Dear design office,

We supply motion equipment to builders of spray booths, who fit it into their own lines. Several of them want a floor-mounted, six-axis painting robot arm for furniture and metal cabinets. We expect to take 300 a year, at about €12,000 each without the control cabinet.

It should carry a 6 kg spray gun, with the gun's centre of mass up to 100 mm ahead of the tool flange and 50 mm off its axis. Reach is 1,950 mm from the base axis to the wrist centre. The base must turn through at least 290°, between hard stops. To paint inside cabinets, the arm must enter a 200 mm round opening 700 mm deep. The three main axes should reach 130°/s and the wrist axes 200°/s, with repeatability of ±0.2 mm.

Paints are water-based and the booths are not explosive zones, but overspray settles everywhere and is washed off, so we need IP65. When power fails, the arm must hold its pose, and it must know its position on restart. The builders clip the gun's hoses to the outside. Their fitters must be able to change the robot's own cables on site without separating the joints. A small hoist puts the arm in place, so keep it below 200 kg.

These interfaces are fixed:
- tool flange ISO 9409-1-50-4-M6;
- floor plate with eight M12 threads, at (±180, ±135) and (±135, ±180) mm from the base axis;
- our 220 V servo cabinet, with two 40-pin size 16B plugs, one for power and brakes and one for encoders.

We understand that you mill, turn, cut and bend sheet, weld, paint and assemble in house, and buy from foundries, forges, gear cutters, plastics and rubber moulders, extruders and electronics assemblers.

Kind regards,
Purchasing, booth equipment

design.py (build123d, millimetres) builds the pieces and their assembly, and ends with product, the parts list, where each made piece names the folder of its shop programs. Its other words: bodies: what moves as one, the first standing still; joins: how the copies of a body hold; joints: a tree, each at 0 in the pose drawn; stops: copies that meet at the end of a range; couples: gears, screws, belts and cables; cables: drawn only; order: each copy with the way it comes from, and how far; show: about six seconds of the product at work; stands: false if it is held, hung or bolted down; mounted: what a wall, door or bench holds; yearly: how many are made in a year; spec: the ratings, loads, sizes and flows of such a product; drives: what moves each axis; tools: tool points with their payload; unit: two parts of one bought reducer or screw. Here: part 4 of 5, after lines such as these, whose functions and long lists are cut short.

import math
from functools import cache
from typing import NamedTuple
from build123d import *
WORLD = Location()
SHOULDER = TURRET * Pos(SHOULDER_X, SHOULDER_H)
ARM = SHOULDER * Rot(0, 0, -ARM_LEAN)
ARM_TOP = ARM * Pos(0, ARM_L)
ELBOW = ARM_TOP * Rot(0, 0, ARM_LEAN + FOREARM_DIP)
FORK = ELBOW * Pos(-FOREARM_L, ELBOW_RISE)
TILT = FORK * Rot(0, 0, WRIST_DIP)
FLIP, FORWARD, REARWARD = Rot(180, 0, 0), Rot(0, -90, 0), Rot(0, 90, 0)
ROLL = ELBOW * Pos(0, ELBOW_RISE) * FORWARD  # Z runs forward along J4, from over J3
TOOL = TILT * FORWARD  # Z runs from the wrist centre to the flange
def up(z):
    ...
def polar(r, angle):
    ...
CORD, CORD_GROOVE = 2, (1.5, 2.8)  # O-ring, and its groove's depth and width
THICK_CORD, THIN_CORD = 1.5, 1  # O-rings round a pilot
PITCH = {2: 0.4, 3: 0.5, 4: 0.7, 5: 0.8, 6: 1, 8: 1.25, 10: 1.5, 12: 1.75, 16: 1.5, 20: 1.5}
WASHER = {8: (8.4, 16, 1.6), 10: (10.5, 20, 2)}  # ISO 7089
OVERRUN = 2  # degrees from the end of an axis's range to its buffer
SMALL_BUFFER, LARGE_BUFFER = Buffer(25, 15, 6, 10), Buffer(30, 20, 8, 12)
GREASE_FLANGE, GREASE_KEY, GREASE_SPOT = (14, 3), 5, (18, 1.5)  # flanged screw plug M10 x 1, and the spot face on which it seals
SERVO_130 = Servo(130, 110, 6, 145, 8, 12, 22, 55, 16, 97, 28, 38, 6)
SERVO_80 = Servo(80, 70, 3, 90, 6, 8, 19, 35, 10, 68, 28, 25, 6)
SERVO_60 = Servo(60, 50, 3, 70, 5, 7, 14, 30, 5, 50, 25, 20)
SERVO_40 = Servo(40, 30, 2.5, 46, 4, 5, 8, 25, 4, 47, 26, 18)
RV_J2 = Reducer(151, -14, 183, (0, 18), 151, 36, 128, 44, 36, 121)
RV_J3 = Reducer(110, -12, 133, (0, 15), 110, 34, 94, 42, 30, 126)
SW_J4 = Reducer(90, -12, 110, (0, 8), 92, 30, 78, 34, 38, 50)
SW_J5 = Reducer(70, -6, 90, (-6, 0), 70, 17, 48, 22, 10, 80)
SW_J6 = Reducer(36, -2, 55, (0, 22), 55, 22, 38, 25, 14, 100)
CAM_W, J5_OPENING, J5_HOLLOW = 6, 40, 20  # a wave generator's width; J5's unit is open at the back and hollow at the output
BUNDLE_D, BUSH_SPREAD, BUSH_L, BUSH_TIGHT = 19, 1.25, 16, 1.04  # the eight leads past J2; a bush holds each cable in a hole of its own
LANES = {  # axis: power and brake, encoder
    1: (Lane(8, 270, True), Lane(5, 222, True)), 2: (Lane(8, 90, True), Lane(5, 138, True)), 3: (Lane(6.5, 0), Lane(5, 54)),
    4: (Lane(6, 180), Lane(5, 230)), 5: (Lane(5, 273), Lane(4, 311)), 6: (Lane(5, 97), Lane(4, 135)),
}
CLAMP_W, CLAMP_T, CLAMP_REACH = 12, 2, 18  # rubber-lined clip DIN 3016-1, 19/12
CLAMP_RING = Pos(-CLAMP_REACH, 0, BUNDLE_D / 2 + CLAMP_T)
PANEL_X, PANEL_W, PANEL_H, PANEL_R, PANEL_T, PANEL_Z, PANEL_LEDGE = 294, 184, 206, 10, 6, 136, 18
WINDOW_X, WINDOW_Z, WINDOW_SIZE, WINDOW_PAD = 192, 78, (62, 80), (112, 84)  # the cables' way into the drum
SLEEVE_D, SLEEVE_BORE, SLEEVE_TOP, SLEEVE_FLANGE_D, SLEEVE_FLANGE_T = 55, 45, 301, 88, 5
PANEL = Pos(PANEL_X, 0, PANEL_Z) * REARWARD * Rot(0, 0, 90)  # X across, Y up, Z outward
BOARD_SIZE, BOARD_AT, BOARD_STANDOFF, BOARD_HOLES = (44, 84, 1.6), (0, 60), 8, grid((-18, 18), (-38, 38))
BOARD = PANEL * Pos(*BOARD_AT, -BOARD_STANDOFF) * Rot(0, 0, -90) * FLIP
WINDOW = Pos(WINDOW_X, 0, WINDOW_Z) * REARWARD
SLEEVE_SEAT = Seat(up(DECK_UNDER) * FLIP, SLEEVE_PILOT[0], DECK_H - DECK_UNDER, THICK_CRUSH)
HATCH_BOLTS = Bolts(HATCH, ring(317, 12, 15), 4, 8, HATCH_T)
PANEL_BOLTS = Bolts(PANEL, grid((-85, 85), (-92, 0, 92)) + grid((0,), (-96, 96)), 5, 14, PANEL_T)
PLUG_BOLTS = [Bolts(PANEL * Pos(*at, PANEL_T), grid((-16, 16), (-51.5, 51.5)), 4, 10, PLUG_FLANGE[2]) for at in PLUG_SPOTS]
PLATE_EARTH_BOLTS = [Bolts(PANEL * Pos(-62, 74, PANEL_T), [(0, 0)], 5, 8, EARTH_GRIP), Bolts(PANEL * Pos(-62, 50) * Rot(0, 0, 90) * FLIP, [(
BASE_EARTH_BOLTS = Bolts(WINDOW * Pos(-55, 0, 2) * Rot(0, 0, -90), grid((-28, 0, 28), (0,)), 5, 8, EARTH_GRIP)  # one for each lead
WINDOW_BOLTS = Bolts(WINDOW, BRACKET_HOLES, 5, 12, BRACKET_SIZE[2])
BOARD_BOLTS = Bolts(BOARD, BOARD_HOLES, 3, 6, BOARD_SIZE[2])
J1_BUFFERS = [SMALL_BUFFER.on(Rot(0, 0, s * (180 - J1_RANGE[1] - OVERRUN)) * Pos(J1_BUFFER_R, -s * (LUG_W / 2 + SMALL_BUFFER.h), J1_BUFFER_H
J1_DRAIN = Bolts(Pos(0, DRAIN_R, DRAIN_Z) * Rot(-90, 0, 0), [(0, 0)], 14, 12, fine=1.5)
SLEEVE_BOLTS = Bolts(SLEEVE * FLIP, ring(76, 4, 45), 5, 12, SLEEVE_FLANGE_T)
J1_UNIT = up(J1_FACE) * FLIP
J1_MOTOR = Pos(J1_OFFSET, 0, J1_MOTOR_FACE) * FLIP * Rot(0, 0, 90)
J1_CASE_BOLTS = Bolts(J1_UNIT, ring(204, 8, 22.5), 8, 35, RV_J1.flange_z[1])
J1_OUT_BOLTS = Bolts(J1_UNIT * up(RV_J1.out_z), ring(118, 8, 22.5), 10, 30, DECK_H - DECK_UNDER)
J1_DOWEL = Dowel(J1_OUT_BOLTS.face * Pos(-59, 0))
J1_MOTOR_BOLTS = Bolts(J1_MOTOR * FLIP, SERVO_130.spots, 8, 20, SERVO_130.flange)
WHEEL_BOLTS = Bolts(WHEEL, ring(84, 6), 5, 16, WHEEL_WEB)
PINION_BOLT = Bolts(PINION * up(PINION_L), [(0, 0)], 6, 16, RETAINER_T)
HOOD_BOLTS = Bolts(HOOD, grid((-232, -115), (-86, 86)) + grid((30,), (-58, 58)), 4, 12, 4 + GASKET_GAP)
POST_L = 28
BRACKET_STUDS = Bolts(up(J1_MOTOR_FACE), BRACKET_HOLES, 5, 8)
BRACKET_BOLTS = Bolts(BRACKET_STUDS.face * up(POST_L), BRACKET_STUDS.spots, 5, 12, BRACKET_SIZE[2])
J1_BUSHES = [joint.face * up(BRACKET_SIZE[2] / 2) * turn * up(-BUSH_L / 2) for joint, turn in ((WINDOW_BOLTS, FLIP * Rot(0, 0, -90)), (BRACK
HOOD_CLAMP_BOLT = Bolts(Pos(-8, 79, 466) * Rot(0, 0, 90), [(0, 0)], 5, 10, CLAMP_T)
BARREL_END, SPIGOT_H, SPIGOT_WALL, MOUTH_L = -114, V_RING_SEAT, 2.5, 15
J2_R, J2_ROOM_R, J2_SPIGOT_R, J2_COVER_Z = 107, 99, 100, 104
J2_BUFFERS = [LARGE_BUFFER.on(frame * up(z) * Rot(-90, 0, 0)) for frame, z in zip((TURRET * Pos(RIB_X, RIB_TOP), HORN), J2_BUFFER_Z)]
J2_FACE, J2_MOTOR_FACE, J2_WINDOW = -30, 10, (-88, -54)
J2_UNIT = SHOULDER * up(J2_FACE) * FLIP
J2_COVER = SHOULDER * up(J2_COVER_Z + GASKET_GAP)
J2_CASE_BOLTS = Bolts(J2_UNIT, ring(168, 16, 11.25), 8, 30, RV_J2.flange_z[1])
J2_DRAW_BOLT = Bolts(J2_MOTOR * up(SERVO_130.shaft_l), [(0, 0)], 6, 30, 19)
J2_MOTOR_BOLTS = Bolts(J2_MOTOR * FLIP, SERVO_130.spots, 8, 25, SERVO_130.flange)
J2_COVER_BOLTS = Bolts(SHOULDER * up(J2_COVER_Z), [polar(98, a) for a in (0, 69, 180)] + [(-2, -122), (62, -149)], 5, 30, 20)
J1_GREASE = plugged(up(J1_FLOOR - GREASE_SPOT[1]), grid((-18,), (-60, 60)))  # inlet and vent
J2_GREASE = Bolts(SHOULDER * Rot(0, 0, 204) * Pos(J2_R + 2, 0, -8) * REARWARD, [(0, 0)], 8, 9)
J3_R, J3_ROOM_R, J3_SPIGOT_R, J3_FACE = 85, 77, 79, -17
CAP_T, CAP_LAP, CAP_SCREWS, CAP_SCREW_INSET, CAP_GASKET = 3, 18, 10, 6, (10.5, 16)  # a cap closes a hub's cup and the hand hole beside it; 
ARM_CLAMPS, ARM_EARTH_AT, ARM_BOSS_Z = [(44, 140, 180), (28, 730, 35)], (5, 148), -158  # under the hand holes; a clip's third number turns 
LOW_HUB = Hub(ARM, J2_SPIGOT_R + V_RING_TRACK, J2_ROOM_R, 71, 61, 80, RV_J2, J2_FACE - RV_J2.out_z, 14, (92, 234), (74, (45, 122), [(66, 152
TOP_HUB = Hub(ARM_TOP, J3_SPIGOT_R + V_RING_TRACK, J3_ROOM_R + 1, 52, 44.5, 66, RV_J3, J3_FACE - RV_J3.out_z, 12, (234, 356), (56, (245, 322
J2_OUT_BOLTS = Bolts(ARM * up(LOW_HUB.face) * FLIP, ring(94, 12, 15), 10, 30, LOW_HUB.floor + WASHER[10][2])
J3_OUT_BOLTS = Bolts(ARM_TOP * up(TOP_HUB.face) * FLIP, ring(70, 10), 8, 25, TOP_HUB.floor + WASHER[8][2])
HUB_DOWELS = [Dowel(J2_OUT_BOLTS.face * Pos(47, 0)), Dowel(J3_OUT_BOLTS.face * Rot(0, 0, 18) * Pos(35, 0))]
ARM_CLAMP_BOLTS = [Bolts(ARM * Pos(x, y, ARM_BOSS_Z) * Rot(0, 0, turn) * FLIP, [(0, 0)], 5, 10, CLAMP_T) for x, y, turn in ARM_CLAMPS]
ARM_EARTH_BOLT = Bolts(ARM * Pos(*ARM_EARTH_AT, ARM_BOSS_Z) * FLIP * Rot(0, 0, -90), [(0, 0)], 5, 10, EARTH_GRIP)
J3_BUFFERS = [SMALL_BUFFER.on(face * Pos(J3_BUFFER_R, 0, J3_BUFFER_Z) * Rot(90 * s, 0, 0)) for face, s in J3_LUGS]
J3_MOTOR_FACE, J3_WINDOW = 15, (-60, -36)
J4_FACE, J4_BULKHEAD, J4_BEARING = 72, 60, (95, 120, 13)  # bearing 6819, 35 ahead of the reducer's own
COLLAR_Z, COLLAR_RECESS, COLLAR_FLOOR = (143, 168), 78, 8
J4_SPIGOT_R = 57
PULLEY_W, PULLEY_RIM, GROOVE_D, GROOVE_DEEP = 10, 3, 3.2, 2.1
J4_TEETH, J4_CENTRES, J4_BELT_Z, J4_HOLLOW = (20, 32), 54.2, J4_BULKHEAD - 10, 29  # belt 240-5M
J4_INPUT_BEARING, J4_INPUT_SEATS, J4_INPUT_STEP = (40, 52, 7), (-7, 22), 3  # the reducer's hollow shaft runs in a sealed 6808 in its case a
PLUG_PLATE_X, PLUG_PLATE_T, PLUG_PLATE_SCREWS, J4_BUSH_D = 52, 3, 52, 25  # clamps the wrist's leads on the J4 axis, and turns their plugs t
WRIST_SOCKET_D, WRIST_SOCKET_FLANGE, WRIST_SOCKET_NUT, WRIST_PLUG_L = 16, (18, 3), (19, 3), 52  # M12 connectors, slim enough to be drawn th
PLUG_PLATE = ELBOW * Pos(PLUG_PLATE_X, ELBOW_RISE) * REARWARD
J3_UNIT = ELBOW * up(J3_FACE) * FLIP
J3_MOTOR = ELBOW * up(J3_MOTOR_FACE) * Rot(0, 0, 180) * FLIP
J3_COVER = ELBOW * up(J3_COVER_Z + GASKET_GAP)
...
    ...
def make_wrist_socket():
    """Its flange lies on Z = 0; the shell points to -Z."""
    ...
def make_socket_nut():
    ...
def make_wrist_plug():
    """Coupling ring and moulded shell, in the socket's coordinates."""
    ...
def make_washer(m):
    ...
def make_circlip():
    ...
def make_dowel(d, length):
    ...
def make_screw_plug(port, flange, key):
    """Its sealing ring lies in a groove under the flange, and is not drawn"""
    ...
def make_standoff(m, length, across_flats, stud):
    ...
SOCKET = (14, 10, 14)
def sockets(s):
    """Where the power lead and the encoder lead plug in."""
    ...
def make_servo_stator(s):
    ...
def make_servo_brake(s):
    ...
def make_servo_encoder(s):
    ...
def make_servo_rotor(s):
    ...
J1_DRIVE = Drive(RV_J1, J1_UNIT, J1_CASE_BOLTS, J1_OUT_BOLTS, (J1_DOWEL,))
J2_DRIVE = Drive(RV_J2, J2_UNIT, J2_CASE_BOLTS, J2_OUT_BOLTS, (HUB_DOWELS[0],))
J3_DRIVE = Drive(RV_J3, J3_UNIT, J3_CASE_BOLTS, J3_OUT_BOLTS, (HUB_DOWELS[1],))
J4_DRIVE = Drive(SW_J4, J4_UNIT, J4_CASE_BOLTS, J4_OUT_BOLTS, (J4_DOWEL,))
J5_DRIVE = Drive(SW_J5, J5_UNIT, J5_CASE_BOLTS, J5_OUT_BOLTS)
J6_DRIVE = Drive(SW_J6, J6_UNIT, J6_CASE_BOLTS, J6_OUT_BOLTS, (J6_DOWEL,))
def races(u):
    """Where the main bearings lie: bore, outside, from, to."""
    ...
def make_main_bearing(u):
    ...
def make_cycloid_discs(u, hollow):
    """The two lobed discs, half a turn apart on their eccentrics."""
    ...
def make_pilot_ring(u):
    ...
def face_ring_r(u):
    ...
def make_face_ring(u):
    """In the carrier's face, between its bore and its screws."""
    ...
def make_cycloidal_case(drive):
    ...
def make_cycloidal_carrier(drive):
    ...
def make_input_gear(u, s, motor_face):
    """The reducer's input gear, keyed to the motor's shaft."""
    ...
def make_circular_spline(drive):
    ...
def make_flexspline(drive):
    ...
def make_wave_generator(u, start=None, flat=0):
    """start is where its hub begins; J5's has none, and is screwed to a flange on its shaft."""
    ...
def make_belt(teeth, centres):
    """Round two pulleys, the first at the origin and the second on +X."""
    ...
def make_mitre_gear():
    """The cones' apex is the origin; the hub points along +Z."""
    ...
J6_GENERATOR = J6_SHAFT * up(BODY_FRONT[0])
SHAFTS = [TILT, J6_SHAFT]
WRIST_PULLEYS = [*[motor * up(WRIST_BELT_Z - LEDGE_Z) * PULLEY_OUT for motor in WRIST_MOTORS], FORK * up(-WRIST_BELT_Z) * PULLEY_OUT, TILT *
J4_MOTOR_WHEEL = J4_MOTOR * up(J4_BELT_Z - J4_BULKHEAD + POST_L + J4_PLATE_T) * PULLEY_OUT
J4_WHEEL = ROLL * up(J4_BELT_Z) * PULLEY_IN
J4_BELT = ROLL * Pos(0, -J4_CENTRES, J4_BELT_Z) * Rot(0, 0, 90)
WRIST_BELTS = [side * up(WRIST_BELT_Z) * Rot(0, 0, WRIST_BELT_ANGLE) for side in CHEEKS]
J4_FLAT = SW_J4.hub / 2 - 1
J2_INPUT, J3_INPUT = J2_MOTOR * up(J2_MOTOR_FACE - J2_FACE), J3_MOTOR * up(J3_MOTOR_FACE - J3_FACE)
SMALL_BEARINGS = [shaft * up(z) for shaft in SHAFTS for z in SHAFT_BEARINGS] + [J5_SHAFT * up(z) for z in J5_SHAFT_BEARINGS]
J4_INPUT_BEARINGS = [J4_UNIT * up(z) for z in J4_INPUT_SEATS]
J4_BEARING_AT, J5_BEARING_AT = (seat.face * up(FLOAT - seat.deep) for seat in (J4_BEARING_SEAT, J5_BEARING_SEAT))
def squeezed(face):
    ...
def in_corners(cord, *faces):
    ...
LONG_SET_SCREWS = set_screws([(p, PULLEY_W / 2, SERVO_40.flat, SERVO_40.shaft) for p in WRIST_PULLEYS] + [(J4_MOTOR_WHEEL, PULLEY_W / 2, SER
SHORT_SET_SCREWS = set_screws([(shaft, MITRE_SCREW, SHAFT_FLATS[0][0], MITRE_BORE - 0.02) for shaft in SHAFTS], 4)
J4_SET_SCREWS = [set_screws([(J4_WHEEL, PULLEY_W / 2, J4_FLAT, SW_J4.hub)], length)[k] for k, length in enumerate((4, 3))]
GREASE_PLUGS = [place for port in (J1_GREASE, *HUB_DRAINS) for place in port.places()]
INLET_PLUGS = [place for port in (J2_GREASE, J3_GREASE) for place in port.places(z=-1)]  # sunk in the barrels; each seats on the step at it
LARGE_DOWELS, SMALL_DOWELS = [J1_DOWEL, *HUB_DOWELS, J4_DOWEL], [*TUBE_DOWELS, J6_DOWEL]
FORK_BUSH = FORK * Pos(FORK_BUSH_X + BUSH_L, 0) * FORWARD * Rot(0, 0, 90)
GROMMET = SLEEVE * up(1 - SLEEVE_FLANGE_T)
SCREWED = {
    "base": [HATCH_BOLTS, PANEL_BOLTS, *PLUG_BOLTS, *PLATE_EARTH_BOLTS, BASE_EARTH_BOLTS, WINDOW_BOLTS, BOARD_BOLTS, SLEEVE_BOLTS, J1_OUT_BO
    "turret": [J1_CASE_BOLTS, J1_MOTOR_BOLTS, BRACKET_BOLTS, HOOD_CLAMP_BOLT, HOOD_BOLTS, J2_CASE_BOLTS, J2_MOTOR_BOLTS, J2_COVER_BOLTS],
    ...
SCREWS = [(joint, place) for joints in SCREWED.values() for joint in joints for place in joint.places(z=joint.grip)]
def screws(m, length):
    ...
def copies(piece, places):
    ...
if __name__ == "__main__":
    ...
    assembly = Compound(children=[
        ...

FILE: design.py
        J2_UNIT * make_cycloidal_carrier(J2_DRIVE),  # J2 reducer carrier-1
        J2_UNIT * make_cycloid_discs(RV_J2, RV_J2.hub + 0.1),  # J2 cycloid discs-1
        *copies(make_main_bearing(RV_J2), [J2_UNIT * up(race[2]) for race in races(RV_J2)]),  # J2 main bearing
        J2_INPUT * make_input_gear(RV_J2, SERVO_130, J2_MOTOR_FACE - J2_FACE),  # J2 input gear-1
        squeezed(J2_COVER_BOLTS.face) * make_shoulder_gasket(),  # Shoulder gasket-1
        J2_COVER * make_shoulder_cover(),  # Shoulder cover-1
        SHOULDER * up(BARREL_END) * FLIP * make_v_ring(J2_SPIGOT_R),  # J2 V-ring-1
        ARM * make_lower_arm(),  # Lower arm-1
        *copies(make_washer(10), J2_OUT_BOLTS.places(z=LOW_HUB.floor)),  # Washer M10
        *copies(make_washer(8), J3_OUT_BOLTS.places(z=TOP_HUB.floor)),  # Washer M8
        squeezed(LOW_HUB.cap_seat) * make_shoulder_cap_gasket(),  # Shoulder cap gasket-1
        LOW_HUB.cap_seat * up(-CAP_T) * make_shoulder_hub_cap(),  # Shoulder hub cap-1
        squeezed(TOP_HUB.cap_seat) * make_arm_cap_gasket(),  # Arm cap gasket-1
        TOP_HUB.cap_seat * up(-CAP_T) * make_arm_cap(),  # Arm cap-1
        ELBOW * make_elbow_housing(),  # Elbow housing-1
        ELBOW * up(BARREL_END) * FLIP * make_v_ring(J3_SPIGOT_R),  # J3 V-ring-1
        J3_UNIT * make_cycloidal_case(J3_DRIVE),  # J3 reducer case-1
        J3_UNIT * make_pilot_ring(RV_J3),  # J3 O-ring-1
        J3_UNIT * make_face_ring(RV_J3),  # J3 carrier O-ring-1
        J3_UNIT * make_cycloidal_carrier(J3_DRIVE),  # J3 reducer carrier-1
        J3_UNIT * make_cycloid_discs(RV_J3, RV_J3.hub + 0.1),  # J3 cycloid discs-1
        *copies(make_main_bearing(RV_J3), [J3_UNIT * up(race[2]) for race in races(RV_J3)]),  # J3 main bearing
        J3_INPUT * make_input_gear(RV_J3, SERVO_80, J3_MOTOR_FACE - J3_FACE),  # J3 input gear-1
        J3_MOTOR * make_servo_stator(SERVO_80),  # Servo 80 stator-1
        J3_MOTOR * make_servo_rotor(SERVO_80),  # Servo 80 rotor-1
        J3_MOTOR * make_servo_brake(SERVO_80),  # Servo 80 brake-1
        J3_MOTOR * make_servo_encoder(SERVO_80),  # Servo 80 encoder-1
        *copies(make_o_ring(SERVO_80.pilot, THIN_CORD), in_corners(THIN_CORD, J3_MOTOR_SEAT.face, J5_SEAT.face)),  # O-ring 70
        squeezed(J3_COVER_BOLTS.face) * make_elbow_gasket(),  # Elbow gasket-1
        J3_COVER * make_elbow_cover(),  # Elbow cover-1
        J4_UNIT * make_circular_spline(J4_DRIVE),  # J4 circular spline-1
        J4_UNIT * make_flexspline(J4_DRIVE),  # J4 flexspline-1
        J4_UNIT * up(races(SW_J4)[0][2]) * make_main_bearing(SW_J4),  # J4 crossed roller bearing-1
        J4_UNIT * make_wave_generator(SW_J4, J4_BELT_Z - PULLEY_W / 2 - 1 - J4_FACE, J4_FLAT),  # J4 wave generator-1
        *copies(make_bearing_ring(J4_INPUT_BEARING, True), J4_INPUT_BEARINGS),  # J4 input bearing outer ring
        *copies(make_bearing_ring(J4_INPUT_BEARING, False), J4_INPUT_BEARINGS),  # J4 input bearing inner ring
        J4_WHEEL * make_j4_pulley(),  # J4 pulley-1
        *copies(make_standoff(5, POST_L, 8, POST_STUDS.length), POST_STUDS.places() + BRACKET_STUDS.places()),  # Post
        J4_PLATE * make_j4_motor_plate(),  # J4 motor plate-1
        J4_MOTOR * make_servo_stator(SERVO_60),  # Servo 60 stator-1
        J4_MOTOR * make_servo_rotor(SERVO_60),  # Servo 60 rotor-1
        J4_MOTOR * make_servo_brake(SERVO_60),  # Servo 60 brake-1
        J4_MOTOR * make_servo_encoder(SERVO_60),  # Servo 60 encoder-1
        J4_MOTOR_WHEEL * make_j4_motor_pulley(),  # J4 motor pulley-1
        J4_BELT * make_belt(J4_TEETH, J4_CENTRES),  # J4 belt-1
        PLUG_PLATE * make_plug_plate(),  # Plug plate-1
        J4_BUSH * make_j4_cable_bush(),  # J4 cable bush-1
        *copies(make_wrist_socket(), WRIST_SOCKETS),  # Wrist socket

        *copies(make_socket_nut(), [socket * up(-PLUG_PLATE_T) * FLIP for socket in WRIST_SOCKETS]),  # Socket nut
        *copies(make_wrist_plug(), WRIST_SOCKETS),  # Wrist plug
        BELT_PORT.face * make_screw_plug(BELT_PORT, BELT_PLUG_FLANGE, BELT_PLUG_KEY),  # Belt port plug-1
        squeezed(REAR_BOLTS.face) * make_rear_gasket(),  # Rear gasket-1
        REAR_COVER * make_rear_cover(),  # Rear cover-1
        J4_BEARING_AT * make_bearing_ring(J4_BEARING, True),  # J4 bearing outer ring-1
        J4_BEARING_AT * make_bearing_ring(J4_BEARING, False),  # J4 bearing inner ring-1
        COLLAR * make_j4_collar(),  # J4 collar-1
        COLLAR * up(COLLAR_SEAL) * FLIP * make_v_ring(J4_SPIGOT_R),  # J4 V-ring-1
        GUIDE * make_cable_guide(),  # Cable guide-1
        TUBE_REAR * make_rear_tube_flange(),  # Rear tube flange-1
        TUBE_REAR * up(REAR_FLANGE[1] + WELD_NECK) * make_forearm_tube(),  # Forearm tube-1
        TUBE_FRONT * make_front_tube_flange(),  # Front tube flange-1
        *copies(make_hose_pad(), TUBE_PADS),  # Hose pad
        *copies(make_o_ring(COLLAR_RECESS, THIN_CORD), in_corners(THIN_CORD, TUBE_REAR, TUBE_FRONT)),  # O-ring 78
        FORK * make_wrist_fork(),  # Wrist fork-1
        FORK_BUSH * make_fork_cable_bush(),  # Fork cable bush-1
        *copies(make_wrist_motor_plate(), WRIST_PLATES),  # Wrist motor plate
        *copies(make_servo_stator(SERVO_40), WRIST_MOTORS),  # Servo 40 stator
        *copies(make_servo_rotor(SERVO_40), WRIST_MOTORS),  # Servo 40 rotor
        *copies(make_servo_brake(SERVO_40), WRIST_MOTORS),  # Servo 40 brake
        *copies(make_servo_encoder(SERVO_40), WRIST_MOTORS),  # Servo 40 encoder
        *copies(make_wrist_pulley(), WRIST_PULLEYS),  # Wrist pulley
        *copies(make_belt((WRIST_TEETH, WRIST_TEETH), WRIST_CENTRES), WRIST_BELTS),  # Wrist belt
        *copies(make_wrist_gasket(), [squeezed(joint.face) for joint in WRIST_COVER_BOLTS]),  # Wrist gasket
        *copies(make_wrist_cover(), WRIST_COVERS),  # Wrist cover
        J5_UNIT * make_circular_spline(J5_DRIVE),  # J5 circular spline-1
        J5_UNIT * make_flexspline(J5_DRIVE),  # J5 flexspline-1
        J5_UNIT * up(races(SW_J5)[0][2]) * make_main_bearing(SW_J5),  # J5 crossed roller bearing-1
        J5_UNIT * make_wave_generator(SW_J5),  # J5 wave generator-1
        J5_SHAFT * make_j5_input_shaft(),  # J5 input shaft-1
        J5_SHAFT * make_j5_bearing_cap(),  # J5 bearing cap-1
        J5_SHAFT * up(J5_CAP_Z + J5_CAP_GROOVE[1] / 2) * make_o_ring(J5_CAP_RING, THICK_CORD),  # J5 cap O-ring-1
        J5_BEARING_AT * make_bearing_ring(J5_BEARING, True),  # J5 bearing outer ring-1
        J5_BEARING_AT * make_bearing_ring(J5_BEARING, False),  # J5 bearing inner ring-1
        TILT * make_tilting_body(),  # Tilting body-1
        J5_CLEARING.face * up(-J5_SEAL[2]) * make_lip_seal(*J5_SEAL),  # J5 seal-1
        FORK * up(SLOT_W / 2) * make_lip_seal(*TRUNNION_SEAL),  # Trunnion seal-1
        TILT * make_j5_trunnion(),  # J5 trunnion-1
        TOOL * make_j6_bearing_sleeve(),  # J6 bearing sleeve-1
        TOOL * up(CARTRIDGE_REBATE + CORD_GROOVE[0] / 2) * make_o_ring(CARTRIDGE_RING, CORD),  # J6 sleeve O-ring-1
        *copies(make_bearing_ring(SMALL_BEARING, True), SMALL_BEARINGS),  # Shaft bearing outer ring
        *copies(make_bearing_ring(SMALL_BEARING, False), SMALL_BEARINGS),  # Shaft bearing inner ring
        *copies(make_wrist_shaft(), SHAFTS),  # Wrist shaft
        *copies(make_circlip(), [shaft * up(CLIP_Z) for shaft in SHAFTS]),  # Circlip
        *copies(make_mitre_gear(), SHAFTS),  # Mitre gear
        J6_UNIT * make_circular_spline(J6_DRIVE),  # J6 circular spline-1
        J6_UNIT * make_flexspline(J6_DRIVE),  # J6 flexspline-1
        J6_UNIT * up(races(SW_J6)[0][2]) * make_main_bearing(SW_J6),  # J6 crossed roller bearing-1
        J6_GENERATOR * make_wave_generator(SW_J6, CLIP_Z + 2 - BODY_FRONT[0]),  # J6 wave generator-1
        J6_UNIT * up(NOSE_REBATE[1] / 2) * make_o_ring(SW_J6.flange, THIN_CORD),  # Nose O-ring-1
        J6_UNIT * make_wrist_nose(),  # Wrist nose-1
        TOOL * up(NOSE_END - NOSE_SEAL[2]) * make_lip_seal(*NOSE_SEAL),  # Flange seal-1
        NOSE_RING_BOLTS.face * make_nose_ring(),  # Nose ring-1
        TOOL_FLANGE * make_tool_flange(),  # Tool flange-1
        *copies(make_set_screw(3, 5), LONG_SET_SCREWS),  # Set screw M3x5
        *copies(make_set_screw(3, 4), SHORT_SET_SCREWS + J4_SET_SCREWS[:1]),  # Set screw M3x4
        J4_SET_SCREWS[1] * make_set_screw(3, 3),  # Set screw M3x3-1
        *copies(make_screw_plug(J1_GREASE, GREASE_FLANGE, GREASE_KEY), GREASE_PLUGS),  # Grease plug
        *copies(make_set_screw(8, 8), INLET_PLUGS),  # Inlet plug
        *copies(make_dowel(J1_DOWEL.d, J1_DOWEL.length), [dowel.place for dowel in LARGE_DOWELS]),  # Dowel 6x12
        *copies(make_dowel(J6_DOWEL.d, J6_DOWEL.length), [dowel.place for dowel in SMALL_DOWELS]),  # Dowel 4x10
        *screws(2, 5),  # Screw M2x5
        *screws(3, 6),  # Screw M3x6
        *screws(3, 8),  # Screw M3x8
        *screws(3, 10),  # Screw M3x10
        *screws(3, 20),  # Screw M3x20
        *screws(3, 30),  # Screw M3x30
        *screws(4, 8),  # Screw M4x8
        *screws(4, 10),  # Screw M4x10
        *screws(4, 12),  # Screw M4x12
        *screws(4, 14),  # Screw M4x14
        *screws(4, 16),  # Screw M4x16
        *screws(4, 70),  # Screw M4x70
        *screws(5, 8),  # Screw M5x8
        *screws(5, 10),  # Screw M5x10
        *screws(5, 12),  # Screw M5x12
        *screws(5, 14),  # Screw M5x14
        *screws(5, 16),  # Screw M5x16
        *screws(5, 20),  # Screw M5x20
        *screws(5, 25),  # Screw M5x25
        *screws(5, 30),  # Screw M5x30
        *screws(6, 16),  # Screw M6x16
        *screws(6, 18),  # Screw M6x18
        *screws(6, 25),  # Screw M6x25
        *screws(6, 30),  # Screw M6x30
        *screws(6, 40),  # Screw M6x40
        *screws(8, 20),  # Screw M8x20
        *screws(8, 25),  # Screw M8x25
        *screws(8, 30),  # Screw M8x30
        *screws(8, 35),  # Screw M8x35
        *screws(10, 30),  # Screw M10x30
    ])


# ================================================================ the product
def point(frame, *at):
    return [round(v, 3) for v in (frame * Pos(*at)).position] if at else [round(v, 3) for v in frame.position]


def way(frame, x=0, y=0, z=1):
    return [round(v, 6) for v in ((frame * Pos(x, y, z)).position - frame.position).normalized()]


def screw_names(*joints):
    count, names = {}, []
    for joint, _ in SCREWS:
        size = f"Screw M{joint.m}x{joint.length}"
        count[size] = count.get(size, 0) + 1
        if any(joint is j for j in joints):
            names.append(f"{size}-{count[size]}")
    return names


def one(*pieces):
    return [f"{piece}-1" for piece in pieces]


def several(piece, *numbers):
    return [f"{piece}-{k}" for k in numbers]


def threads(frame, *joints, deep=None):
    return [{"male": False, "d": j.m, "pitch": j.pitch, "from": point(p), "to": point(p, 0, 0, -(deep or j.thread))} for j in joints for p in j.places(frame)]


def thread(m, z0, z1, male=False, frame=WORLD, fine=0):
    return {"male": male, "d": m, "pitch": fine or PITCH[m], "from": point(frame, 0, 0, z0), "to": point(frame, 0, 0, z1)}


# Lower arm, elbow housing and wrist fork are heat treated to T6 before they are machined; the grade is named without its temper
ORANGE, IRON, CAST, ALUMINIUM, STEEL = "#f4640f paint", "ductile iron", "aluminium A356", "aluminium 6061-T6", "mild steel S235"
MADE = {
    (IRON, ORANGE): ["Base", "Turret"],
    (CAST, ORANGE): ["Hood cover", "Shoulder cover", "Lower arm", "Elbow housing", "Elbow cover", "Rear cover", "Wrist fork", "Wrist cover"],
    (ALUMINIUM, ORANGE): ["J4 collar", "Rear tube flange", "Forearm tube", "Front tube flange", "Hose pad", "Tilting body", "Wrist nose"],
    (ALUMINIUM, "aluminium"): ["Wrist pulley", "J4 motor pulley", "J4 pulley", "J6 bearing sleeve", "J5 bearing cap"],
    ("aluminium 5052-H32", ORANGE): ["Shoulder hub cap", "Arm cap"],
    ("aluminium 5052-H32", "black paint"): ["Connector plate"],
    ("aluminium 5052-H32", "aluminium"): ["Base hatch"],
    (STEEL, ORANGE): ["Nose ring"],
    (STEEL, "zinc steel"): ["Pinion retainer", "Harness bracket", "Plug plate", "J4 motor plate", "Wrist motor plate"],
    ("steel C45", "blackened steel"): ["Cable sleeve", "J5 trunnion", "J5 input shaft", "Wrist shaft", "Tool flange"],
    ("case-hardening steel 16MnCr5", "steel"): ["J1 pinion", "J1 centre gear"],
    ("acetal (POM)", "white plastic"): ["Cable guide"],
    ("foam", "black rubber"): ["Hatch gasket", "Panel gasket", "Shoulder cap gasket", "Arm cap gasket", "Hood gasket", "Shoulder gasket", "Elbow gasket", "Rear gasket", "Wrist gasket"],
    ("FR4", "green plastic"): ["Battery board"],
}
pieces = {name: {"folder": name.lower().replace(" ", "_"), "material": material, "finish": finish} for (material, finish), names in MADE.items() for name in names}


def buy(name, what, grams, finish="steel", material="steel", **more):
    pieces[name] = {"bought": what, "finish": finish, "material": material, "grams": grams, **more}


for s, rating, brake, grams in ((SERVO_130, "1.5 kW 220 V 7.2 N m at 2000 rpm, 3000 at most", 15, 7100), (SERVO_80, "750 W 220 V 2.39 N m at 3000 rpm, 5000 at most", 4, 2900),
                                (SERVO_60, "200 W 220 V 0.64 N m at 3000 rpm, 5000 at most", 1.3, 1300), (SERVO_40, "100 W 220 V 0.32 N m at 3000 rpm, 6000 at most", 0.32, 640)):
    what = f"AC servo motor {s.frame} frame {rating}, with shaft seal, 24 V brake of {brake} N m and 17-bit absolute encoder"
    buy(f"Servo {s.frame} stator", what, round(0.6 * grams), "black paint")
    buy(f"Servo {s.frame} rotor", what, round(0.2 * grams), **({"threads": [thread(6, s.shaft_l, s.shaft_l - 16)]} if s.key else {}))
    buy(f"Servo {s.frame} brake", what, round(0.16 * grams), "dark grey paint")
    buy(f"Servo {s.frame} encoder", what, round(0.04 * grams), "black plastic", "PBT-GF30")
for axis, drive, what, grams in (("J1", J1_DRIVE, "hollow cycloidal reducer RV-50C 32.54:1", (5600, 5800, 2300, 210, 800)),
                                 ("J2", J2_DRIVE, "cycloidal reducer RV-60N 121:1", (2700, 4000, 1200, 180, 270)),
                                 ("J3", J3_DRIVE, "cycloidal reducer RV-25N 126:1", (1100, 2000, 530, 130, 140))):
    buy(f"{axis} reducer case", what, grams[0], "blackened steel")
    buy(f"{axis} reducer carrier", what, grams[1], threads=threads(drive.frame, drive.out_bolts))
    buy(f"{axis} O-ring", what, round(drive.size.pilot / 85, 1), "black rubber", "rubber NBR")
    buy(f"{axis} carrier O-ring", what, round(face_ring_r(drive.size) / 42, 1), "black rubber", "rubber NBR")
    buy(f"{axis} cycloid discs", what, grams[2])
    buy(f"{axis} main bearing", what, grams[3], "chrome")
    if axis == "J1":
        buy("J1 input bearing", what, 130, "chrome")
    buy("J1 reducer input" if axis == "J1" else f"{axis} input gear", what, grams[4], **({"threads": threads(J1_UNIT, WHEEL_BOLTS, deep=11)} if axis == "J1" else {}))
for axis, drive, what, grams in (("J4", J4_DRIVE, "hollow strain wave reducer size 25 50:1, closed unit, its hollow shaft in two sealed ball bearings", (1200, 390, 27, 250)),
                                 ("J5", J5_DRIVE, "flat open strain wave reducer size 20 80:1, hollow output, wave generator without hub", (545, 135, 16, 50)),
                                 ("J6", J6_DRIVE, "flat strain wave reducer size 14 100:1", (260, 93, 13, 46))):
    buy(f"{axis} circular spline", what, grams[0], "blackened steel", **({"threads": threads(J4_UNIT, POST_STUDS)} if axis == "J4" else {}))
    buy(f"{axis} flexspline", what, grams[1], threads=threads(drive.frame, drive.out_bolts))
    buy(f"{axis} crossed roller bearing", what, grams[2], "chrome")
    buy(f"{axis} wave generator", what, grams[3], **({"threads": threads(J5_UNIT, J5_CAM_BOLTS, deep=CAM_W)} if axis == "J5" else {}))
for name, what, grams in (("J1 bearing", "ball bearing 6813 65 x 85 x 10", 130), ("J4 bearing", "sealed ball bearing 6819-2RS 95 x 120 x 13", 290), ("J4 input bearing", pieces["J4 wave generator"]["bought"], 30),
                          ("J5 bearing", "sealed ball bearing 6810-2RS 50 x 65 x 7", 52), ("Shaft bearing", "sealed ball bearing 688-2RS C3 8 x 16 x 5", 4)):
    buy(f"{name} outer ring", what, 0.6 * grams)
    buy(f"{name} inner ring", what, 0.4 * grams)
RUBBER = {"finish": "black rubber", "material": "rubber NBR"}
for axis, size, grams in (("J1", 350, 40), ("J2", 200, 23), ("J3", 160, 18), ("J4", 110, 13)):
    buy(f"{axis} V-ring", f"V-ring face seal V-{size}L FKM", grams, "black rubber", "rubber FKM")
for name, bore_d, cord in (("Sleeve O-ring", SLEEVE_SEAT.d, THICK_CORD), ("O-ring 110", SERVO_130.pilot, THICK_CORD), ("O-ring 70", SERVO_80.pilot, THIN_CORD), ("O-ring 78", COLLAR_RECESS, THIN_CORD),
                           ("J5 cap O-ring", J5_CAP_RING, THICK_CORD), ("J6 sleeve O-ring", CARTRIDGE_RING, CORD), ("Nose O-ring", SW_J6.flange, THIN_CORD)):
    pieces[name] = {"bought": f"ORING {bore_d}x{cord}", **RUBBER}
buy("Sleeve seal", "radial shaft seal 55 x 72 x 8 FKM", 20, "black rubber", "rubber FKM")
buy("Flange seal", "radial shaft seal 38 x 50 x 7 FKM", 10, "black rubber", "rubber FKM")
buy("J5 seal", "radial shaft seal 70 x 78 x 5 FKM", 9, "black rubber", "rubber FKM")
buy("Trunnion seal", "radial shaft seal 45 x 55 x 7 FKM, stainless spring", 10, "black rubber", "rubber FKM")  # its lip faces the spray, and the trunnion enters from its back
buy("J1 cable bush", "slit, grooved cable bush for a 48 hole in 4 plate, 13 cables", 32, **RUBBER)
buy("J4 cable bush", "slit, grooved cable bush for a 25 hole in 3 plate, 4 cables", 11, **RUBBER)
buy("Fork cable bush", "slit cable bush for a 56 hole, 4 cables", 50, **RUBBER)
buy("Sleeve grommet", "slit grommet for a 45 hole, bore 38", 12, **RUBBER)
buy("Cable clip", "rubber-lined cable clip DIN 3016-1, 19/12", 9, "zinc steel")
buy("Wrist socket", "circular connector M12, keyed (M-coded 5 + PE 8 A 630 V for power, A-coded 8 pins for encoders), panel socket and moulded plug", 16, "nickel", "brass", threads=[thread(WRIST_SOCKET_D, 0, -9, True)])
buy("Socket nut", "lock nut M16 x 1.5", 3, "nickel", "brass", threads=[thread(WRIST_SOCKET_D, WRIST_SOCKET_NUT[1], 0)])
buy("Wrist plug", pieces["Wrist socket"]["bought"], 14, "black plastic", "PA6")
for name, b, grams in (("Buffer", SMALL_BUFFER, 15), ("J2 buffer", LARGE_BUFFER, 30)):
    buy(name, f"polyurethane rubber buffer {b.d} x {b.h}, 90 Shore A, with M{b.m} stud", grams, "black rubber", "TPU", threads=[thread(b.m, 0, -b.stud, True)])
for name, port, grams in (("Grease plug", J1_GREASE, 7), ("Drain plug", J1_DRAIN, 20)):
    buy(name, f"flanged screw plug M{port.m} x {port.fine} with captive FKM sealing ring, ISO 9974-4", grams, "zinc steel", threads=[thread(port.m, 0, -port.length, True, fine=port.fine)])
buy("Belt port plug", "blanking plug M20 x 1.5 with sealing ring", 8, ORANGE, "aluminium", threads=[thread(BELT_PORT.m, 0, -BELT_PORT.length, True)])
buy("Toothed washer", "serrated washer DIN 6798 A 5.3", 0.3, "zinc steel", "spring steel")
buy("J4 belt", "timing belt HTD 240-5M-9", 9, "black rubber", "rubber CR")
buy("Wrist belt", "timing belt HTD 390-5M-9", 14, "black rubber", "rubber CR")
buy("Mitre gear", "hardened mitre gear module 1, 20 teeth, bore 6", 17, "blackened steel", threads=[thread(3, MITRE_HUB / 2, MITRE_BORE / 2, frame=up(MITRE_SCREW) * turn) for turn in SET_SCREW_WAYS])
buy("Circlip", "circlip DIN 471 8 x 0.8", 0.2, "blackened steel", "spring steel", flexible=True)
buy("Power connector", "heavy-duty connector size 16B, 40 pins 16 A 500 V + PE, keyed, bulkhead housing with two levers", 260, "grey paint", "aluminium")
buy("Encoder connector", "heavy-duty connector size 16B, 40 pins, keyed, bulkhead housing with two levers", 260, "grey paint", "aluminium")
buy("Earth lug", "ring terminal M5, 6 mm2", 1, "tin", "copper")
buy("Board standoff", "hexagon spacer bolt M3 x 8, male and female", 2, "brass", "brass", threads=[thread(3, 0, -PANEL_T, True), thread(3, BOARD_STANDOFF, BOARD_STANDOFF - 6)])
buy("Post", "hexagon spacer bolt M5 x 28, male and female", 12, "zinc steel", threads=[thread(5, 0, -POST_STUDS.length, True), thread(5, POST_L, POST_L - 10)])
# Screws are class 12.9 and, like the set screws and the two inlet plugs, go in with medium threadlocker, which also seals the few threads that pass a wall; the earth screws go in dry, on bare metal.
# Three seats of the tilting body (J5 output, trunnion, J6 case) and the tool flange's seat get anaerobic flange sealant, not drawn
pieces |= {f"Washer M{m}": {"bought": f"ISO7089 M{m}"} for m in WASHER}
pieces |= {f"Screw M{j.m}x{j.length}": {"bought": f"ISO4762 M{j.m}x{j.length}", "finish": "blackened steel"} for j, _ in SCREWS}
for j in (TUBE_REAR_BOLTS, TUBE_FRONT_BOLTS, NOSE_RING_BOLTS):
    pieces[f"Screw M{j.m}x{j.length}"]["finish"] = ORANGE
pieces |= {f"Dowel {p.d}x{p.length}": {"bought": f"ISO2338 {p.d}x{p.length}"} for p in LARGE_DOWELS + SMALL_DOWELS}
pieces |= {f"Set screw M3x{length}": {"bought": f"ISO4026 M3x{length}"} for length in (3, 4, 5)} | {"Inlet plug": {"bought": "ISO4026 M8x8", "finish": "blackened steel"}}


def motor(frame, k=1, rotor=True):
    return [f"Servo {frame} {part}-{k}" for part in ("stator", "brake", "encoder", "rotor")[:4 if rotor else 3]]


def carrier(axis):
    return one(f"{axis} reducer carrier", f"{axis} carrier O-ring", f"{axis} cycloid discs") + several(f"{axis} main bearing", 1, 2)


def washers(joint):
    return several(f"Washer M{joint.m}", *range(1, len(joint.spots) + 1))


def earth(*numbers):
    return several("Toothed washer", *numbers) + several("Earth lug", *numbers)


def long_pair(k):
    return several("Set screw M3x5", k, k + len(LONG_SET_SCREWS) // 2)


def short_pair(k):
    return several("Set screw M3x4", k, k + len(SHORT_SET_SCREWS) // 2)


def flexspline(axis):
    return one(f"{axis} flexspline", f"{axis} crossed roller bearing")


J4_PAIR = several("Set screw M3x4", len(SHORT_SET_SCREWS) + 1) + one("Set screw M3x3")
bodies = {
    "base": one("Base", "Hatch gasket", "Base hatch", "Panel gasket", "Connector plate", "Power connector", "Encoder connector", "Battery board", "Cable sleeve", "Sleeve O-ring",
                "Sleeve grommet", "Harness bracket", "J1 cable bush", "Drain plug", "Dowel 6x12", "J1 input bearing")
    + earth(1, 2, 3, 4, 5) + several("Buffer", 1, 2) + several("Board standoff", 1, 2, 3, 4) + carrier("J1"),
    "turret": one("Turret", "J1 reducer case", "J1 O-ring", "J2 O-ring", "Sleeve seal", "Hood gasket", "Hood cover", "J2 reducer case", "Shoulder gasket", "Shoulder cover", "J1 V-ring", "J2 V-ring", "Cable clip",
                  "J1 bearing outer ring") + several("J2 buffer", 1, 2)
    + motor(130, 1, False) + motor(130, 2, False) + several("O-ring 110", 1, 2) + several("Grease plug", 1, 2) + several("Post", 3, 4) + ["Inlet plug-1", "Harness bracket-2", "J1 cable bush-2"],
    "J1 input": one("J1 reducer input", "J1 centre gear", "J1 bearing inner ring"),
    "J1 rotor": one("Servo 130 rotor", "J1 pinion", "Pinion retainer"),
    "J2 rotor": ["Servo 130 rotor-2", "J2 input gear-1"],
    "lower arm": one("Lower arm", "Shoulder cap gasket", "Shoulder hub cap", "Arm cap gasket", "Arm cap") + several("Cable clip", 2, 3) + earth(6)
    + several("Buffer", 3, 4) + several("Dowel 6x12", 2, 3) + several("Grease plug", 3, 4) + carrier("J2") + carrier("J3") + washers(J2_OUT_BOLTS) + washers(J3_OUT_BOLTS),
    "elbow": one("Elbow housing", "J3 V-ring", "J3 reducer case", "J3 O-ring", "Elbow gasket", "Elbow cover", "J4 circular spline", "J4 motor plate", "J4 belt", "Rear gasket", "Rear cover", "J4 bearing outer ring")
    + motor(80, 1, False) + motor(60, 1, False) + several("Post", 1, 2) + one("O-ring 70", "Plug plate", "J4 cable bush", "Belt port plug", "J4 input bearing outer ring") + ["Inlet plug-2", "Cable clip-4"]
    + [name for piece in ("Wrist socket", "Socket nut", "Wrist plug") for name in several(piece, 1, 2, 3, 4)],
    "J3 rotor": one("Servo 80 rotor", "J3 input gear"),
    "J4 input": one("J4 wave generator", "J4 pulley") + J4_PAIR + several("J4 input bearing inner ring", 1, 2),
    "J4 rotor": one("Servo 60 rotor", "J4 motor pulley") + long_pair(5),
    "forearm": one("J4 bearing inner ring", "J4 collar", "Cable guide", "Rear tube flange", "Forearm tube", "Front tube flange", "Wrist fork", "Fork cable bush", "J5 circular spline", "J5 bearing outer ring")
    + one("J4 V-ring", "Trunnion seal", "J5 bearing cap", "J5 cap O-ring") + several("Hose pad", 1, 2) + ["Dowel 6x12-4", "Shaft bearing outer ring-6", "J4 input bearing outer ring-2"] + several("Dowel 4x10", 1, 2)
    + several("O-ring 78", 1, 2) + ["O-ring 70-2"] + flexspline("J4") + motor(40, 1, False) + motor(40, 2, False) + [name for piece in ("Wrist motor plate", "Wrist belt", "Wrist gasket", "Wrist cover") for name in several(piece, 1, 2)],
    "J5 rotor": one("Servo 40 rotor", "Wrist pulley") + long_pair(1),
    "J5 input": ["J5 input shaft-1", "J5 wave generator-1", "Wrist pulley-3"] + long_pair(3) + several("Shaft bearing inner ring", 5, 6),
    "J6 rotor": ["Servo 40 rotor-2", "Wrist pulley-2"] + long_pair(2),
    "wrist": one("Tilting body", "J5 trunnion", "J5 bearing inner ring", "J6 bearing sleeve", "J6 sleeve O-ring", "J6 circular spline", "Wrist nose", "Nose O-ring", "Flange seal", "Nose ring", "J5 seal")
    + flexspline("J5") + several("Shaft bearing outer ring", 1, 2, 3, 4, 5),
    "J6 cross shaft": one("Wrist shaft", "Circlip", "Mitre gear") + short_pair(1) + ["Wrist pulley-4"] + long_pair(4) + several("Shaft bearing inner ring", 1, 2),
    "J6 input": ["Wrist shaft-2", "Circlip-2", "Mitre gear-2", "J6 wave generator-1"] + short_pair(2) + several("Shaft bearing inner ring", 3, 4),
    "flange": one("Tool flange") + ["Dowel 4x10-3"] + flexspline("J6"),
}
for body, joints in SCREWED.items():
    bodies[body] += screw_names(*joints)


def hinge(name, on, moves, frame, *travel, drawn=0):
    return {"name": name, "type": "hinge", "on": on, "moves": moves, "at": point(frame), "axis": way(frame), **({"range": [round(a - drawn, 1) for a in travel]} if travel else {})}


def stops(joint, travel, drawn, striker, buffers):
    return [{"joint": joint, "at": round(end + side * OVERRUN - drawn, 1), "between": [striker, buffer]} for end, side, buffer in zip(travel, (-1, 1), buffers)]


def spindle(body, on, frame):
    return hinge(body, on, body, frame)


def put(names, frame=WORLD, travel=0, side=1):
    return {"put": [names] if isinstance(names, str) else names, **({"from": way(frame, z=side), "travel": travel} if travel else {})}


def screw_in(*joints):
    return [put(screw_names(j), j.face, j.length + 5) for j in joints]


def screw_in_beside_tube(joint):
    """Between the tube's flanges the screws come from above and from below."""
    names, along = screw_names(joint), [(joint.length + 5) * v for v in way(joint.face)]
    return [{"put": [name for name, (_, y) in zip(names, joint.spots) if y * side > 0], "path": [along, [100 * v for v in way(joint.face, 0, side, 0)]]} for side in (1, -1)]


def group(name, *steps):
    return {"group": name, "steps": list(steps)}


def bearing(name, k=1):
    return [f"{name} outer ring-{k}", f"{name} inner ring-{k}"]


def set_screws_in(names, places):
    return [put(name, places[int(name.rsplit("-", 1)[1]) - 1], 12) for name in names]


def pulley_on(pulley, k, shaft):
    return [put(pulley, shaft, 30), *set_screws_in(long_pair(k), LONG_SET_SCREWS)]


def dowel_in(dowel):
    k = [p is dowel for p in (LARGE_DOWELS if dowel.d == J1_DOWEL.d else SMALL_DOWELS)].index(True)
    return put(f"Dowel {dowel.d}x{dowel.length}-{k + 1}", dowel.face, dowel.length, -dowel.side)


def buffers_on(name, first, studs):
    return [put(f"{name}-{k}", stud.face, stud.length + 3) for k, stud in enumerate(studs, first)]


def earth_on(joint, travel, *numbers):
    return [put(several("Toothed washer", *numbers), joint.face, travel), put(several("Earth lug", *numbers), joint.face, travel), *screw_in(joint)]


def in_elbow(names, *moves):
    """A way out through the elbow's rear opening, in moves to the rear and upward."""
    return {"put": names, "path": [[math.hypot(x, y) * v for v in way(ELBOW, x, y, 0)] for x, y in moves]}


def shaft_unit(k, housing):
    """A shaft with its mitre gear, in two bearings: tight on the shaft, a slip fit in the housing."""
    at = SHAFTS[k - 1]
    return [group(f"shaft {k}", put(f"Wrist shaft-{k}"), put(bearing("Shaft bearing", 2 * k - 1), at, 45), put(f"Mitre gear-{k}", at, 20, -1), *set_screws_in(short_pair(k), SHORT_SET_SCREWS)),
            group(f"shaft unit {k}", put(housing), put(f"@shaft {k}", at, 50, -1), put(bearing("Shaft bearing", 2 * k), at, 30), put(f"Circlip-{k}", at, 25))]


def wrist_motor(k):
    at = WRIST_MOTORS[k - 1]
    return [group(f"wrist motor {k}", put(motor(40, k)), put(f"Wrist motor plate-{k}", at, 30), *screw_in(WRIST_MOTOR_BOLTS[k - 1]), *pulley_on(f"Wrist pulley-{k}", k, at)),
            put(f"@wrist motor {k}", at, 120), *screw_in(LEDGE_BOLTS[k - 1])]


def cover_on(gasket_name, cover, joint):
    return [put(gasket_name, joint.face, 60), put(cover, joint.face, 100), *screw_in(joint)]


order = [
    put("Base-1"), *buffers_on("Buffer", 1, J1_BUFFERS), put("Drain plug-1", J1_DRAIN.face, 20),
    # The J1 reducer's input shaft comes loose, and stands on an anvil for its bearing. A cycloidal reducer takes its dowel on the bench, standing on its carrier's back.
    group("J1 input", put("J1 reducer input-1"), put("J1 centre gear-1", WORLD, 40), *screw_in(WHEEL_BOLTS), put(bearing("J1 bearing"), WORLD, 15)),
    group("J1 reducer", put(carrier("J1") + one("J1 reducer case", "J1 O-ring", "J1 input bearing")), dowel_in(J1_DOWEL), put("@J1 input", WORLD, 60)),

    group("turret", put("Turret-1"), *buffers_on("J2 buffer", 1, J2_BUFFERS), put("J1 V-ring-1", J1_UNIT, 70), put("Sleeve seal-1", J1_UNIT, 80), put("@J1 reducer", J1_UNIT, 80), *screw_in(J1_CASE_BOLTS)),
    put("@turret", WORLD, 150), *screw_in(J1_OUT_BOLTS), put("Sleeve O-ring-1", WORLD, 160, -1), put("Cable sleeve-1", WORLD, 320, -1), *screw_in(SLEEVE_BOLTS), put("Sleeve grommet-1", WORLD, 170, -1),
    {"put": ["Harness bracket-1"], "path": [[20, 0, 0], [0, 0, 20], [120, 0, 0]]}, *screw_in(WINDOW_BOLTS), put("J1 cable bush-1", WINDOW, 140), *earth_on(BASE_EARTH_BOLTS, 140, 3, 4, 5),
    put(several("Post", 3, 4), WORLD, 300), put("Harness bracket-2", WORLD, 280), *screw_in(BRACKET_BOLTS), put("J1 cable bush-2", WORLD, 280),
    group("J1 motor", put(motor(130, 1)), put("J1 pinion-1", J1_MOTOR, 45), put("Pinion retainer-1", J1_MOTOR, 10), *screw_in(PINION_BOLT)),
    put("O-ring 110-1", WORLD, 320), put("@J1 motor", WORLD, 320), *screw_in(J1_MOTOR_BOLTS), put(several("Grease plug", 1, 2), WORLD, 300), put("Cable clip-1", WORLD, 100), *screw_in(HOOD_CLAMP_BOLT),
    group("J2 reducer", put(carrier("J2") + one("J2 reducer case", "J2 O-ring", "J2 input gear")), dowel_in(HUB_DOWELS[0])),
    put("@J2 reducer", J2_UNIT, 130), *screw_in(J2_CASE_BOLTS),
    put("O-ring 110-2", SHOULDER, 110), put(motor(130, 2), SHOULDER, 170), *screw_in(J2_MOTOR_BOLTS, J2_DRAW_BOLT),
    put("Inlet plug-1", J2_GREASE.face, 20), put("J2 V-ring-1", J2_UNIT, 20),
    put("Lower arm-1", J2_UNIT, 120), put(washers(J2_OUT_BOLTS), J2_UNIT, 140), *screw_in(J2_OUT_BOLTS), put("Grease plug-3", J2_UNIT, 140), *buffers_on("Buffer", 3, J3_BUFFERS),
    group("J3 reducer", put(carrier("J3") + one("J3 reducer case", "J3 O-ring", "J3 input gear")), dowel_in(HUB_DOWELS[1])),
    group("elbow",
          put("Elbow housing-1"), put("@J3 reducer", J3_UNIT, 140), *screw_in(J3_CASE_BOLTS),
          put("O-ring 70-1", ELBOW, 90), put(motor(80), ELBOW, 130), *screw_in(J3_MOTOR_BOLTS, J3_DRAW_BOLT),
          put("Inlet plug-2", J3_GREASE.face, 20), put("J3 V-ring-1", J3_UNIT, 20),
          group("J4 reducer", put(one("J4 circular spline", "J4 wave generator") + flexspline("J4") + bearing("J4 input bearing", 1) + bearing("J4 input bearing", 2)),
                put("J4 pulley-1", ROLL, 20, -1), *[put(name, at, 12) for name, at in zip(J4_PAIR, J4_SET_SCREWS)], put(several("Post", 1, 2), ROLL, 15, -1)),
          put("@J4 reducer", ROLL, 130), *screw_in(J4_CASE_BOLTS),
          group("J4 motor", put(motor(60)), put("J4 motor plate-1", ROLL, 40), *screw_in(J4_MOTOR_BOLTS), *pulley_on("J4 motor pulley-1", 5, ROLL)),
          # The belt is hung on the reducer's pulley first; the motor's pulley slides into it from behind, and the motor is drawn down to tension it.
          in_elbow(["J4 belt-1"], (30, 0), (0, 22), (150, 0)), in_elbow(["@J4 motor"], (0, 6), (20, 0), (0, 16), (150, 0)),
          *screw_in(J4_PLATE_BOLTS), put("Belt port plug-1", BELT_PORT.face, 12),
          group("collar", put("J4 collar-1"), dowel_in(J4_DOWEL), put("J4 V-ring-1", ROLL, 50, -1), dowel_in(TUBE_DOWELS[0])),
          put(bearing("J4 bearing"), ROLL, 30), put("@collar", ROLL, 50), *screw_in(J4_OUT_BOLTS), put("Cable guide-1", ROLL, 140), *screw_in(GUIDE_BOLTS)),
    put("@elbow", ELBOW, 120), put(washers(J3_OUT_BOLTS), J3_UNIT, 160), *screw_in(J3_OUT_BOLTS), put("Grease plug-4", J3_UNIT, 160),
    put(several("Cable clip", 2, 3), J2_UNIT, 70), *screw_in(*ARM_CLAMP_BOLTS), *earth_on(ARM_EARTH_BOLT, 70, 6),
    group("tube", put("Forearm tube-1"), put("Rear tube flange-1", ROLL, 20, -1), put("Front tube flange-1", ROLL, 20), put(several("Hose pad", 1, 2), TUBE_PADS[0], 20)),
    put("O-ring 78-1", ROLL, 10), put("@tube", ROLL, 20), *screw_in_beside_tube(TUBE_REAR_BOLTS),
    # The J5 bearing is pressed onto the trunnion on the bench, and then into the fork by its outer ring.
    group("trunnion", put("J5 trunnion-1"), put(bearing("J5 bearing"), FORK, 35, -1)),
    *shaft_unit(1, "@trunnion"), *shaft_unit(2, "J6 bearing sleeve-1"),
    group("tool flange", put("Tool flange-1"), dowel_in(J6_DOWEL)),
    group("tilting body", put("Tilting body-1"), put("@shaft unit 2", TOOL, 70), put("J6 sleeve O-ring-1", TOOL, 10),
          put(one("J6 circular spline", "J6 wave generator") + flexspline("J6"), TOOL, 30), *screw_in(J6_CASE_BOLTS, GENERATOR_BOLT),
          put("Nose O-ring-1", TOOL, 35), put("Wrist nose-1", TOOL, 45), *screw_in(NOSE_BOLTS), put("Flange seal-1", TOOL, 15), put("Nose ring-1", TOOL, 10), *screw_in(NOSE_RING_BOLTS),
          put("@tool flange", TOOL, 30), *screw_in(J6_OUT_BOLTS), put("J5 seal-1", J5_CLEARING.face, 10)),
    group("J5 input", put("J5 input shaft-1"), put("J5 wave generator-1", J5_SHAFT, 30), *screw_in(J5_CAM_BOLTS), put(bearing("Shaft bearing", 5), J5_SHAFT, 10, -1), put(bearing("Shaft bearing", 6), J5_SHAFT, 25)),
    group("J5 cap", put("J5 bearing cap-1"), put("J5 cap O-ring-1", J5_SHAFT, 10, -1)),
    group("wrist",
          put("Wrist fork-1"), put("@tilting body", TOOL, 160), put("O-ring 70-2", CHEEKS[0], 20), put(one("J5 circular spline") + flexspline("J5"), CHEEKS[0], 50),
          put("@J5 input", J5_SHAFT, 50), put("@J5 cap", J5_SHAFT, 25), *screw_in(J5_CASE_BOLTS),
          put("Trunnion seal-1", FORK, 25), put("@shaft unit 1", FORK, 55), *screw_in(J5_OUT_BOLTS),
          *[step for k in (3, 4) for step in pulley_on(f"Wrist pulley-{k}", k, CHEEKS[k - 3])],
          *wrist_motor(1), *wrist_motor(2), {"put": several("Wrist belt", 1, 2), "in_place": "threaded"}, put("Fork cable bush-1", TUBE_FRONT, 30), put("O-ring 78-2", TUBE_FRONT, 10), dowel_in(TUBE_DOWELS[1])),
    put("@wrist", ROLL, 20), *screw_in_beside_tube(TUBE_FRONT_BOLTS),
    # The sockets go into the plate outside the elbow, and the wrist's plugs through its middle hole, one by one. They are mated last, from the rear opening.
    put("Cable clip-4", PLUG_PLATE, 120), *screw_in(ELBOW_CLAMP_BOLT),
    group("plug plate", put("Plug plate-1"), *[put(several(piece, 1, 2, 3, 4), PLUG_PLATE, 25, side) for piece, side in (("Wrist socket", -1), ("Socket nut", 1))]),
    put("@plug plate", PLUG_PLATE, 60), *screw_in(PLUG_PLATE_BOLTS), put("J4 cable bush-1", PLUG_PLATE, 55), put(several("Wrist plug", 1, 2, 3, 4), PLUG_PLATE, 40),
    group("connector plate", put("Connector plate-1"), put(one("Power connector", "Encoder connector"), PANEL, 30), *screw_in(*PLUG_BOLTS),
          *earth_on(PLATE_EARTH_BOLTS[0], 10, 1), *earth_on(PLATE_EARTH_BOLTS[1], 10, 2),
          put(several("Board standoff", 1, 2, 3, 4), BOARD, 10), put("Battery board-1", BOARD, 20), *screw_in(BOARD_BOLTS)),
    *cover_on("Panel gasket-1", "@connector plate", PANEL_BOLTS), *cover_on("Hatch gasket-1", "Base hatch-1", HATCH_BOLTS),
    *cover_on("Hood gasket-1", "Hood cover-1", HOOD_BOLTS), *cover_on("Shoulder gasket-1", "Shoulder cover-1", J2_COVER_BOLTS),
    *cover_on("Shoulder cap gasket-1", "Shoulder hub cap-1", CAP_BOLTS[0]), *cover_on("Arm cap gasket-1", "Arm cap-1", CAP_BOLTS[1]),
    *cover_on("Elbow gasket-1", "Elbow cover-1", J3_COVER_BOLTS), *cover_on("Rear gasket-1", "Rear cover-1", REAR_BOLTS),
    *[step for k in (1, 2) for step in cover_on(f"Wrist gasket-{k}", f"Wrist cover-{k}", WRIST_COVER_BOLTS[k - 1])],
]


# ---------------------------------------------------------------- harness
def station(body, frame, at, heading, across=None, spread=(1, 1)):
    """A place on the bundle's way; across turns the bundle there, and spread widens or flattens it."""
    return body, Vector(point(frame, *at)), Vector(way(frame, *heading)), across and Vector(way(frame, *across)), spread


def route(body, frame, *places):
    return [station(body, frame, *place) for place in places]


UPWARD = (0, 0, 1)


def round_axis(body, frame, r, angle, z, turn, climb=0):
    """A station on a circle about a joint's axis, heading round it."""
    return station(body, frame, (*polar(r, angle), z), (*polar(turn, angle + 90), climb), (*polar(1, angle), 0))


def rolling_loop(first, second):
    """Two legs round a joint's axis, each (body, frame, r, z, angles), and the half turn between them, which rolls at half the joint's speed."""
    (body, frame, r0, z0, angles), (next_body, next_frame, r, z1, next_angles) = first, second
    apex = angles[-1] - math.degrees(abs(z1 - z0) / 2 / r)
    return [*[round_axis(body, frame, r0, a, z0, -1) for a in angles], round_axis(body, frame, r, apex, (z0 + z1) / 2, 0, z1 - z0), *[round_axis(next_body, next_frame, r, a, z1, 1) for a in next_angles]]


def through_bush(body, bush_at):
    return [station(body, bush_at, (0, 0, z), UPWARD, (1, 0, 0), (BUSH_SPREAD, BUSH_SPREAD)) for z in (-3, BUSH_L + 3)]


def through_clip(body, k, side):
    return [station(body, CLAMPS[k] * CLAMP_RING, (0, side * y, 0), (0, side, 0)) for y in (-CLAMP_W / 2, CLAMP_W / 2)]


LOOP_Z = ARM_BOSS_Z - CLAMP_RING.position.Z
# Every lead to the rear plate has a loop in the box, so that the plate comes out by 130; the two earth leads are still slack at 250.
SERVICE_LOOP = route("base", WORLD, ((228, -38, 179), (-0.2, -1, 0)), ((235, -79, 131), (0, 0, -1)), ((256, -38, 87), (-0.05, 1, -0.3)))
EARTH_LOOP = route("base", WORLD, ((268, -24, 58), (-0.4, 0.8, -1)), ((254, 50, 46), (-0.2, 1, 0.6)), ((238, 84, 120), (-0.1, 0, 1)), ((228, 54, 186), (0, -1, 0)), ((218, 26, 156), (-0.5, -0.1, -1)))
BONDING_LOOP = route("base", WORLD, ((206, 0, 160), (0, 0.1, 1)), ((210, 42, 222), (0.1, 1, 0.2)), ((238, 76, 226), (1, 0, 0)), ((264, 42, 226), (0, -1, 0)), ((256, -30, 220), (-0.1, -1, -0.4)), ((258, -58, 182), (0.4, -0.3, -1)))
TO_TURRET = [
    *through_bush("base", J1_BUSHES[0]), station("base", WORLD, (60, 0, WINDOW_Z), (-1, 0, 0)),
    *[station("base", GROMMET, (0, 0, z), UPWARD) for z in (-2, BUSH_L + 2)], station("turret", WORLD, (0, 0, SLEEVE_TOP - 30), UPWARD), *through_bush("turret", J1_BUSHES[1]),
]
J2_LOOP = [station("turret", WORLD, (-88, 71, 473), (-1, 0.05, -0.15)), *rolling_loop(("turret", SHOULDER, 86, -71, (-75, -115, -160)), ("lower arm", ARM, 85, LOOP_Z, (-145.5, -100, -50, 0)))]
J3_LOOP = [station("lower arm", ARM, (-28, 775, LOOP_Z), (-0.75, 1, 0)), *rolling_loop(("lower arm", ARM_TOP, 67, LOOP_Z, (180, 135, 90, 45, -5)), ("elbow", ELBOW, 65.7, -49, (-38.6, 20))),
           station("elbow", ELBOW, (52, 92, -46), (0.1, 1, 0.05))]
TO_ARM = TO_TURRET + [station("turret", WORLD, (32, 52, 438), (0.1, 0.35, 1)), *through_clip("turret", 0, 1), *J2_LOOP]
TO_ELBOW = TO_ARM + [
    *through_clip("lower arm", 1, 1), station("lower arm", ARM, (72, 430, LOOP_Z), (0, 1, 0)), *through_clip("lower arm", 2, -1), *J3_LOOP, *through_clip("elbow", 3, 1),
]
# Past the elbow's clip the leads lie in bows ahead of the plug plate, which let it come out by 60.
OVER_J4 = TO_ELBOW + route("elbow", ELBOW, ((-8, 229, 0), (-0.2, 0, 1)))


def lane(trunk, offset, lead_in=()):
    """One cable's way in the bundle; the stations of lead_in come before the trunk's first."""
    def run(stations, across):
        for body, at, heading, wanted, (wide, high) in stations:
            if wanted:
                across = wanted if wanted.dot(across) > 0 else -wanted
            across = (across - heading * across.dot(heading)).normalized()
            yield body, at + across * offset[0] * wide + heading.cross(across) * offset[1] * high, heading
    return [*run(lead_in[::-1], trunk[0][3])][::-1] + [*run(trunk, trunk[0][3])]


def cable(d, colour, stations):
    return {"d": d, "finish": f"{colour} rubber", "through": [[body, [round(v, 1) for v in at], [round(v, 3) for v in heading]] for body, at, heading, *_ in stations]}


def socket_of(body, frame, servo, kind, side):
    """A motor's power (0) or encoder (1) socket, entered from that side."""
    mouth = [at + (s * size - (k == 1) * size) / 2 for k, (at, s, size) in enumerate(zip(sockets(servo)[kind], side, SOCKET))]
    return station(body, frame, mouth, [-s for s in side])


def from_base(axis, kind, trunk, *onward):
    pin = station("base", PLUG_BOLTS[kind].face, (-8 + 16 * (axis % 2), 36 - 11 * ((axis - 1) // 2), -12), (0, 0, -1))
    return cable(LANES[axis][kind].d, ("orange", "green")[kind], [pin, *lane(trunk, LANES[axis][kind].at, SERVICE_LOOP), *onward])


def lead(axis, kind, trunk, frame, servo, side, *branch):
    body = trunk[-1][0]
    return from_base(axis, kind, trunk, *[station(body, *b) for b in branch], socket_of(body, frame, servo, kind, side))
